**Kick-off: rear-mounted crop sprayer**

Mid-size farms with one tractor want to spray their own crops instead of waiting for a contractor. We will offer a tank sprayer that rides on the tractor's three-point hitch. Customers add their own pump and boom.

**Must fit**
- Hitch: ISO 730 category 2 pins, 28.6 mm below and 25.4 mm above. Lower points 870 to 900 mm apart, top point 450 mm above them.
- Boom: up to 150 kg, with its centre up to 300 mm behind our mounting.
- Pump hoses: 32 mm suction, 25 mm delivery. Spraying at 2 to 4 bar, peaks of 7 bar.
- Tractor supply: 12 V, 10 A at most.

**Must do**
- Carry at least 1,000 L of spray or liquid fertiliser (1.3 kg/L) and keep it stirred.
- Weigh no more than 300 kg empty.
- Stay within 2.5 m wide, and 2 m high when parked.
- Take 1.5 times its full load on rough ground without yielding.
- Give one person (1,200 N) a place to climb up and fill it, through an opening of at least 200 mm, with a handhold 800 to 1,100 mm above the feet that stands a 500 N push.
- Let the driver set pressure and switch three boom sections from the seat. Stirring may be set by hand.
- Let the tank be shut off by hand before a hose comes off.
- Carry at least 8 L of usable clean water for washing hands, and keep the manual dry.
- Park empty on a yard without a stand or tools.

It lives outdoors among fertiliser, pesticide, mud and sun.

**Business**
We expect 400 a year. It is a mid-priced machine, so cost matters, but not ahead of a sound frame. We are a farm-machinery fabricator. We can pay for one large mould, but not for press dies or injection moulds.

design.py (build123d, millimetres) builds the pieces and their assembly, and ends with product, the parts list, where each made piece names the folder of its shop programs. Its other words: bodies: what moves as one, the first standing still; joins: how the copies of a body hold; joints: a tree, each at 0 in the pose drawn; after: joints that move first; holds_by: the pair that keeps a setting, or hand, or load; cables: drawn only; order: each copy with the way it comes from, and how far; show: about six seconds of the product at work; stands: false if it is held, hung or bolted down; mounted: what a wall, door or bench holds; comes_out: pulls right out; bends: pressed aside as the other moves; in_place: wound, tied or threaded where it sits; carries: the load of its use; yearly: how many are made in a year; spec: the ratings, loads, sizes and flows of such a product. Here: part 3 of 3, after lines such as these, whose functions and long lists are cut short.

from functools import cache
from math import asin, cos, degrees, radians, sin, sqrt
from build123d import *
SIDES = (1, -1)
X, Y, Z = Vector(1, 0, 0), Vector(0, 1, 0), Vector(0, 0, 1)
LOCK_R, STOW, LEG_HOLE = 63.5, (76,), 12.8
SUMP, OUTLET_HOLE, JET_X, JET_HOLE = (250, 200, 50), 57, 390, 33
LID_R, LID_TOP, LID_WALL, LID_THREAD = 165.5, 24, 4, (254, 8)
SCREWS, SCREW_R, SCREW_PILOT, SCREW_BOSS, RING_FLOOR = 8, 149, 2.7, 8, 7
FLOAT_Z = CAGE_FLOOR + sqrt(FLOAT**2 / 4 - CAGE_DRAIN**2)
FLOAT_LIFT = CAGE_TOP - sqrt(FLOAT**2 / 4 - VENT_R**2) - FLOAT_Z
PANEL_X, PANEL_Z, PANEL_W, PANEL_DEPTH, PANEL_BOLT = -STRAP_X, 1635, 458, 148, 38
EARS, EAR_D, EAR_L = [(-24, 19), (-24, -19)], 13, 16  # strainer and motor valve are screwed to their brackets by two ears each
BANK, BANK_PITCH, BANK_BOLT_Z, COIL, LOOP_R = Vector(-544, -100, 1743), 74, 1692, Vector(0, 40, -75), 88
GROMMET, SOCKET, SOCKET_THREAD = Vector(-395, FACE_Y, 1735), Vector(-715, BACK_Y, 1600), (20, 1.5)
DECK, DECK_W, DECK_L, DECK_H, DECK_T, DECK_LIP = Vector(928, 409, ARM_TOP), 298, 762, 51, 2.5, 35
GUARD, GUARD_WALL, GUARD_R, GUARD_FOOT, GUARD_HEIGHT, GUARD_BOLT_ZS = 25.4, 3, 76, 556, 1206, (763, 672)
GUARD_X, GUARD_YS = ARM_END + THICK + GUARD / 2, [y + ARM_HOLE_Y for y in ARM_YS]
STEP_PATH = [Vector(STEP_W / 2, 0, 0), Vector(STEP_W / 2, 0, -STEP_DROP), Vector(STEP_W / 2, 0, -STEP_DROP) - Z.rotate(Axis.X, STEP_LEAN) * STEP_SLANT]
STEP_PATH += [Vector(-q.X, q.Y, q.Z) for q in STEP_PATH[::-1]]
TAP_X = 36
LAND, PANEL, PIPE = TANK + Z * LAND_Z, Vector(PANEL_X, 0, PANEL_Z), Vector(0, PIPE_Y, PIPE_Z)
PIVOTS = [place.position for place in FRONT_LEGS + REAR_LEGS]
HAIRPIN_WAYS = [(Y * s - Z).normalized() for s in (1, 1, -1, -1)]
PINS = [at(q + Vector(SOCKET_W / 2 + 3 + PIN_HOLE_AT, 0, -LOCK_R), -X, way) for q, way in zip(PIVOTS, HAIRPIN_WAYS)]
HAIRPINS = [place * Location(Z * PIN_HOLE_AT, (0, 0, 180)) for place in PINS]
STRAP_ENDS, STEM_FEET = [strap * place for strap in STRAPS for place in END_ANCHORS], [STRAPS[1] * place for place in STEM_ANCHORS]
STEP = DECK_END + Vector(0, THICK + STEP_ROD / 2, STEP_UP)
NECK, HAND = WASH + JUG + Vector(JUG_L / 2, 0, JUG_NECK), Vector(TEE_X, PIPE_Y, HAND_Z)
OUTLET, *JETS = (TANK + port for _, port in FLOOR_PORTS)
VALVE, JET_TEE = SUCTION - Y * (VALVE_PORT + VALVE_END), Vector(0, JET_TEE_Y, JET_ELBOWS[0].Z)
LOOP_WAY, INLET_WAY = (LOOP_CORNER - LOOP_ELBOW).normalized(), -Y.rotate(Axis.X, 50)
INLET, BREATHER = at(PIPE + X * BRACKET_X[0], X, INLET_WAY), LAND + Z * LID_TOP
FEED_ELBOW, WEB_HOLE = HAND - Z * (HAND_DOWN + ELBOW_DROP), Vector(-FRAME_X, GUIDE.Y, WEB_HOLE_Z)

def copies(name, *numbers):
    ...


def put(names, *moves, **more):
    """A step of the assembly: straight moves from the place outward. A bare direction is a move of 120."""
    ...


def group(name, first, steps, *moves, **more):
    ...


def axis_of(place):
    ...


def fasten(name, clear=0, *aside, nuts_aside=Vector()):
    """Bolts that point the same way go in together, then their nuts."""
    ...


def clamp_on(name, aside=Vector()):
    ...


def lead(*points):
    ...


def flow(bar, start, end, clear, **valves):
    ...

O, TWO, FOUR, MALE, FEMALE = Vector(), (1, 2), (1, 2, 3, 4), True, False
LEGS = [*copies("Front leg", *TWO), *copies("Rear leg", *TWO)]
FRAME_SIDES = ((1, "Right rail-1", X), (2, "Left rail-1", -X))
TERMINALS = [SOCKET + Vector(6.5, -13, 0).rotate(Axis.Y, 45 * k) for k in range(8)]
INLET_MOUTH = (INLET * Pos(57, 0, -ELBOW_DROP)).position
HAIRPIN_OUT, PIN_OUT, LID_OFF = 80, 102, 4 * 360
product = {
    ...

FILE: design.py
    "joints": [
        *({"name": f"leg {k}", "type": "hinge", "on": "frame", "moves": f"leg {k}", "at": list(q), "axis": list(X if k < 3 else -X),
           "range": [-9, 96] if k < 3 else [-23.5, 81.5], "after": {f"pin {k}": PIN_OUT}, "holds_by": [f"Leg pin-{k}", cheek]}
          for k, q, cheek in zip(FOUR, PIVOTS, copies("Front socket", *TWO) + copies("Rear socket plate", 1, 3))),
        *({"name": f"pin {k}", "type": "slide", "on": f"leg {k}", "moves": f"pin {k}", "at": list(place.position), "axis": list(-X),
           "range": [0, PIN_OUT], "after": {f"hairpin {k}": HAIRPIN_OUT}, "comes_out": True} for k, place in zip(FOUR, PINS)),
        *({"name": f"hairpin {k}", "type": "slide", "on": f"pin {k}", "moves": f"hairpin {k}", "at": list(place.position), "axis": list(way),
           "range": [0, HAIRPIN_OUT], "comes_out": True, "holds_by": [f"Hairpin-{k}", f"Leg pin-{k}"]} for k, place, way in zip(FOUR, HAIRPINS, HAIRPIN_WAYS)),
        {"name": "lid", "type": "screw", "on": "frame", "moves": "lid", "at": list(LAND), "axis": list(Z), "pitch": LID_THREAD[1],
         "range": [0, LID_OFF], "comes_out": True, "holds_by": ["Lid gasket-1", "Lid ring-1"]},
        {"name": "float", "type": "slide", "on": "lid", "moves": "vent ball", "at": list(BREATHER + Z * FLOAT_Z), "axis": list(Z),
         "range": [0, round(FLOAT_LIFT, 2)], "holds_by": "load"},
        {"name": "agitation", "type": "screw", "on": "frame", "moves": "hand wheel", "at": list(HAND), "axis": list(-Y), "pitch": 4, "range": [0, 1800],
         "holds_by": ["Hand valve-1", "Hand wheel-1"]},
        {"name": "shut-off", "type": "hinge", "on": "frame", "moves": "valve handle", "at": list(VALVE), "axis": list(X), "range": [0, 90],
         "holds_by": ["Ball valve-1", "Valve handle-1"]},
        {"name": "tap", "type": "hinge", "on": "frame", "moves": "tap lever", "at": list(NECK + X * TAP_X), "axis": list(-Z), "range": [0, 90],
         "holds_by": ["Tap-1", "Tap lever-1"]},
    ],
    "bends": [[f"Hairpin-{k}", f"Leg pin-{k}"] for k in FOUR],

    "cables": [  # switched and fused in the cab's control box, which plugs into the socket
        *(lead((BANK + COIL + Vector(s * 4 - k * BANK_PITCH, 0, -17), -Z), (BANK + COIL + Vector(-12 - k * BANK_PITCH, s * 2 - 4 * k - 8, -60), -X),
               (TERMINALS[2 * k + (s > 0)], Y)) for k in range(3) for s in SIDES),
        *(lead((GROMMET + Vector(s * 1.4, -21, 0), Y), (GROMMET + Vector(s * 1.4, 8, 0), Y), (Vector(PANEL_X, -150 + s * 1.4, SOCKET.Z + 20), -X),
               (TERMINALS[6 + (s > 0)] - Y * 60, Y), (TERMINALS[6 + (s > 0)], Y)) for s in SIDES),
    ],
    "order": [
        {"put": ["Cross tube-1"]},
        put(copies("Post", *TWO), -Z), put(copies("Corner gusset", *TWO), -Y),
        *(put(rail, way) for _, rail, way in FRAME_SIDES), put("Cross brace-1", Z * 200), put(copies("End plate", *TWO)),
        put(copies("Rail gusset", *FOUR), -Z * 400), put("Hose guide-1", -X),
        put(copies("Lower clevis plate", *FOUR) + copies("Top clevis plate", *TWO), -Y),
        put(copies("Clevis cap", *TWO) + copies("Top gusset", *TWO), -Y), put(copies("Front socket", *TWO), Y),
        *(step for k, _, way in FRAME_SIDES for step in group(
            f"mount {k}", f"Mount-{k}", [put(f"Upright-{k}", Y), put(copies("Rear socket plate", 2 * k - 1, 2 * k), -Z)], Y * 400)),
        *fasten("Mount", 80),
        *(step for k, leg in zip(FOUR, LEGS) for step in group(f"leg {k}", leg, [put(f"Foot-{k}", -Z), put(f"Pivot sleeve-{k}", X)], -Z * 150)),
        *fasten("Pivot", 30), put(copies("Leg pin", *FOUR), -X * 110), *(put(f"Hairpin-{k}", way) for k, way in zip(FOUR, HAIRPIN_WAYS)),
        *group("skid", "Skid-1", [step for k in TWO for step in group(f"saddle {k}", f"Saddle-{k}", [put(copies("Weld nut", 2 * k - 1, 2 * k))], -Z)]),
        *fasten("Skid"),
        *group("tank", "Tank-1", [
            put("Outlet gasket-1", Z * 900), put("Outlet-1", Z * 900), put("Outlet nut-1", -Z),
            *(put(copies(name, k), Z * 100, -way * JET_X, Z * 800) for name in ("Agitator gasket", "Agitator") for k, _, way in FRAME_SIDES),
            put(copies("Agitator nut", *TWO), -Z), put(["Outlet elbow-1", *copies("Agitator elbow", 2, 3)], -Z),
            put("Ring gasket-1"), put("Lid ring-1"), put(copies("Ring screw", *range(1, SCREWS + 1)))], Z * 300),
        *(put(f"Anchor-{k}", axis_of(place)) for k, place in enumerate(STRAP_ENDS + STEM_FEET, 1)), *fasten("Strap"),
        {"put": ["Strap-1", "Stem strap-1"], "in_place": "threaded"},
        put("Ball valve-1, Valve handle-1", -Y * 60),
        *group("agitation", "Hose tee-1", [step for k, _, way in FRAME_SIDES for step in group(
            f"hose {k}", f"Agitator hose-{k}", [put(f"Agitator clamp-{2 * k - 1}", Y), put(f"Agitator clamp-{2 * k}", -way)], way)], -Y * 100, -Z * 200),
        *(put(f"Stem bracket-{k}", axis_of(place)) for k, place in zip(TWO, STEM_FEET)), *fasten("Stem"),
        *group("stem", "Stem-1", [put("Stem head-1", -Y)]), *clamp_on("Stem"),
        put("Panel back-1", -Y), *fasten("Head", 60), put("Socket-1", Y), put("Socket nut-1", -Y), put("Hose clip-1", -Y), *fasten("Clip", 0, -Y * 60),
        put(copies("Panel side", *TWO), -Y), *fasten("Back"),
        *group("panel", "Panel face-1", [
            put("Grommet-1", -Y), put("Section valves-1", Y), *fasten("Valve"),
            # Each bracket hangs free on its nipple while that is screwed in. The inlet elbow gets its last half turn after the ear screws.
            *group("manifold", "Tee-1", [
                put("Hand valve-1, Hand wheel-1", -Z), put("Agitator elbow-1", -Z),
                *group("regulator", "Motor valve-1", [put("Pipe bracket-2", -X)], X),
                put(copies("Ear screw", 3, 4), -X * (EAR_L + 1), -Y), put("Panel elbow-2", X),
                put("Strainer head-1, Strainer bowl-1", -X), put("Pipe bracket-1", -X), put(copies("Ear screw", 1, 2), -X), put("Panel elbow-1", -X),
                *group("loop", "Loop hose-1", [put("Loop clamp-1", -LOOP_WAY), put("Loop clamp-2", -X)], LOOP_WAY)], X * 36, -Y * 10, X * 500),
            *fasten("Bracket", 0, Y * 12, -Z * 200)], -Y * 200),
        *fasten("Face"), put("Hose grommet-1", -Z), put("Hose grommet-2", X),
        put("Feed clamp-1", Y * 40, -Z * 60), put("Feed clamp-2", -Y), {"put": ["Feed hose-1"], "in_place": "threaded"},
        *(step for k in TWO for step in group(f"arm {k}", f"Arm-{k}", [put(f"Arm root-{k}", -X), put(f"Arm tip-{k}", X)], X * 300)),
        *fasten("Arm", 80, Y * 60, nuts_aside=-X * 200 - Z * 400),
        *group("platform", "Platform-1", [put("Platform end-1", Y), put("Platform end-2", -Y)], X * 400), *fasten("Platform", 0, Y * 60),
        *group("step", "Step-1", [put(copies("Step tab", *TWO), -Y)], Y), *fasten("Step"),
        *group("handrail", "Handrail-1", group("holder", "Canister strip-1", [put("Canister band-1", Y), put("Rail clamp-1"), put("Rail clamp-2", -Z)], -Z * 1000), X),
        *clamp_on("Handrail", Y * 80),
        *group("cradle", "Wash bracket-1", [put(copies("Cradle bar", *TWO), -Z * 250), put("Cross bar-1", Y), put("Strap hook-1", Z)], Y), *clamp_on("Wash"),
        *group("wash tank", "Wash tank-1", [put("Tap-1, Tap lever-1", X)], Z * 300),
        {"put": ["Wash strap-1"], "in_place": "threaded"}, *fasten("Wash strap"),
        put("Canister-1", Z * 185), *fasten("Band"), put("Canister cap-1", Z * 40),
        *group("lid", "Lid-1", [put("Lid gasket-1", -Z), put("Vent cap-1, Vent ball-1")]),
    ],
    "show": [
        {"move": {"lid": LID_OFF, "shut-off": 90}, "seconds": 1.2}, {"move": {"lid": 0}, "seconds": 1},
        {"move": {f"hairpin {k}": HAIRPIN_OUT for k in FOUR}, "seconds": 0.3}, {"move": {f"pin {k}": PIN_OUT for k in FOUR}, "seconds": 0.4},
        {"move": {f"leg {k}": STOW[0] for k in FOUR}, "seconds": 1.5}, {"move": {f"pin {k}": 0 for k in FOUR}, "seconds": 0.4},
        {"move": {f"hairpin {k}": 0 for k in FOUR}, "seconds": 0.3}, {"move": {"shut-off": 0, "agitation": 1080}, "seconds": 1.2},
    ],
    "stands": False,  # it parks on its legs; at work, and while they fold, it hangs on the tractor's three links
    "mounted": [*copies("Lower clevis plate", *FOUR), *copies("Top clevis plate", *TWO)],
    # Hitched, it carries the tank full of liquid fertiliser and one man. It is parked empty, with nobody on the platform.
    "carries": [{"on": ["Skid-1"], "newtons": 15000}, {"on": ["Platform-1"], "newtons": 1200}],
    "spec": {
        "volts": 12,
        "loads": [{"in": "Loop hose-1", "bar": 7}, {"on": "Handrail-1", "newtons": 500, "way": list(X), "at": [GUARD_X, DECK.Y, GUARD_FOOT + GUARD_HEIGHT]},
                  {"on": "Step-1", "newtons": 1200, "way": list(-Z), "at": list(STEP + (STEP_PATH[2] + STEP_PATH[3]) / 2)}],
        "flows": [
            flow(0.1, OUTLET - Z * 20, VALVE - Y * 35, 25, open={"shut-off": 0}, shut={"shut-off": 90}),
            flow(0.02, BREATHER + Vector(0, 12, -18), BREATHER + Z * 5, 6, of="air", open={"float": 0}, shut={"float": round(FLOAT_LIFT, 2)}),
            flow(4, INLET_MOUTH, BANK - Z * 120, 12),
            flow(4, INLET_MOUTH, FEED_ELBOW + Y * 57, 10, open={"agitation": 1800}, shut={"agitation": 0}),
            flow(4, FEED_ELBOW + Y * 57, JETS[0] + Vector(50, 0, 42), 4),
            flow(0.02, NECK - X, NECK + Vector(TAP_X, 0, -57), 7, open={"tap": 90}, shut={"tap": 0}),
        ],
    },
}
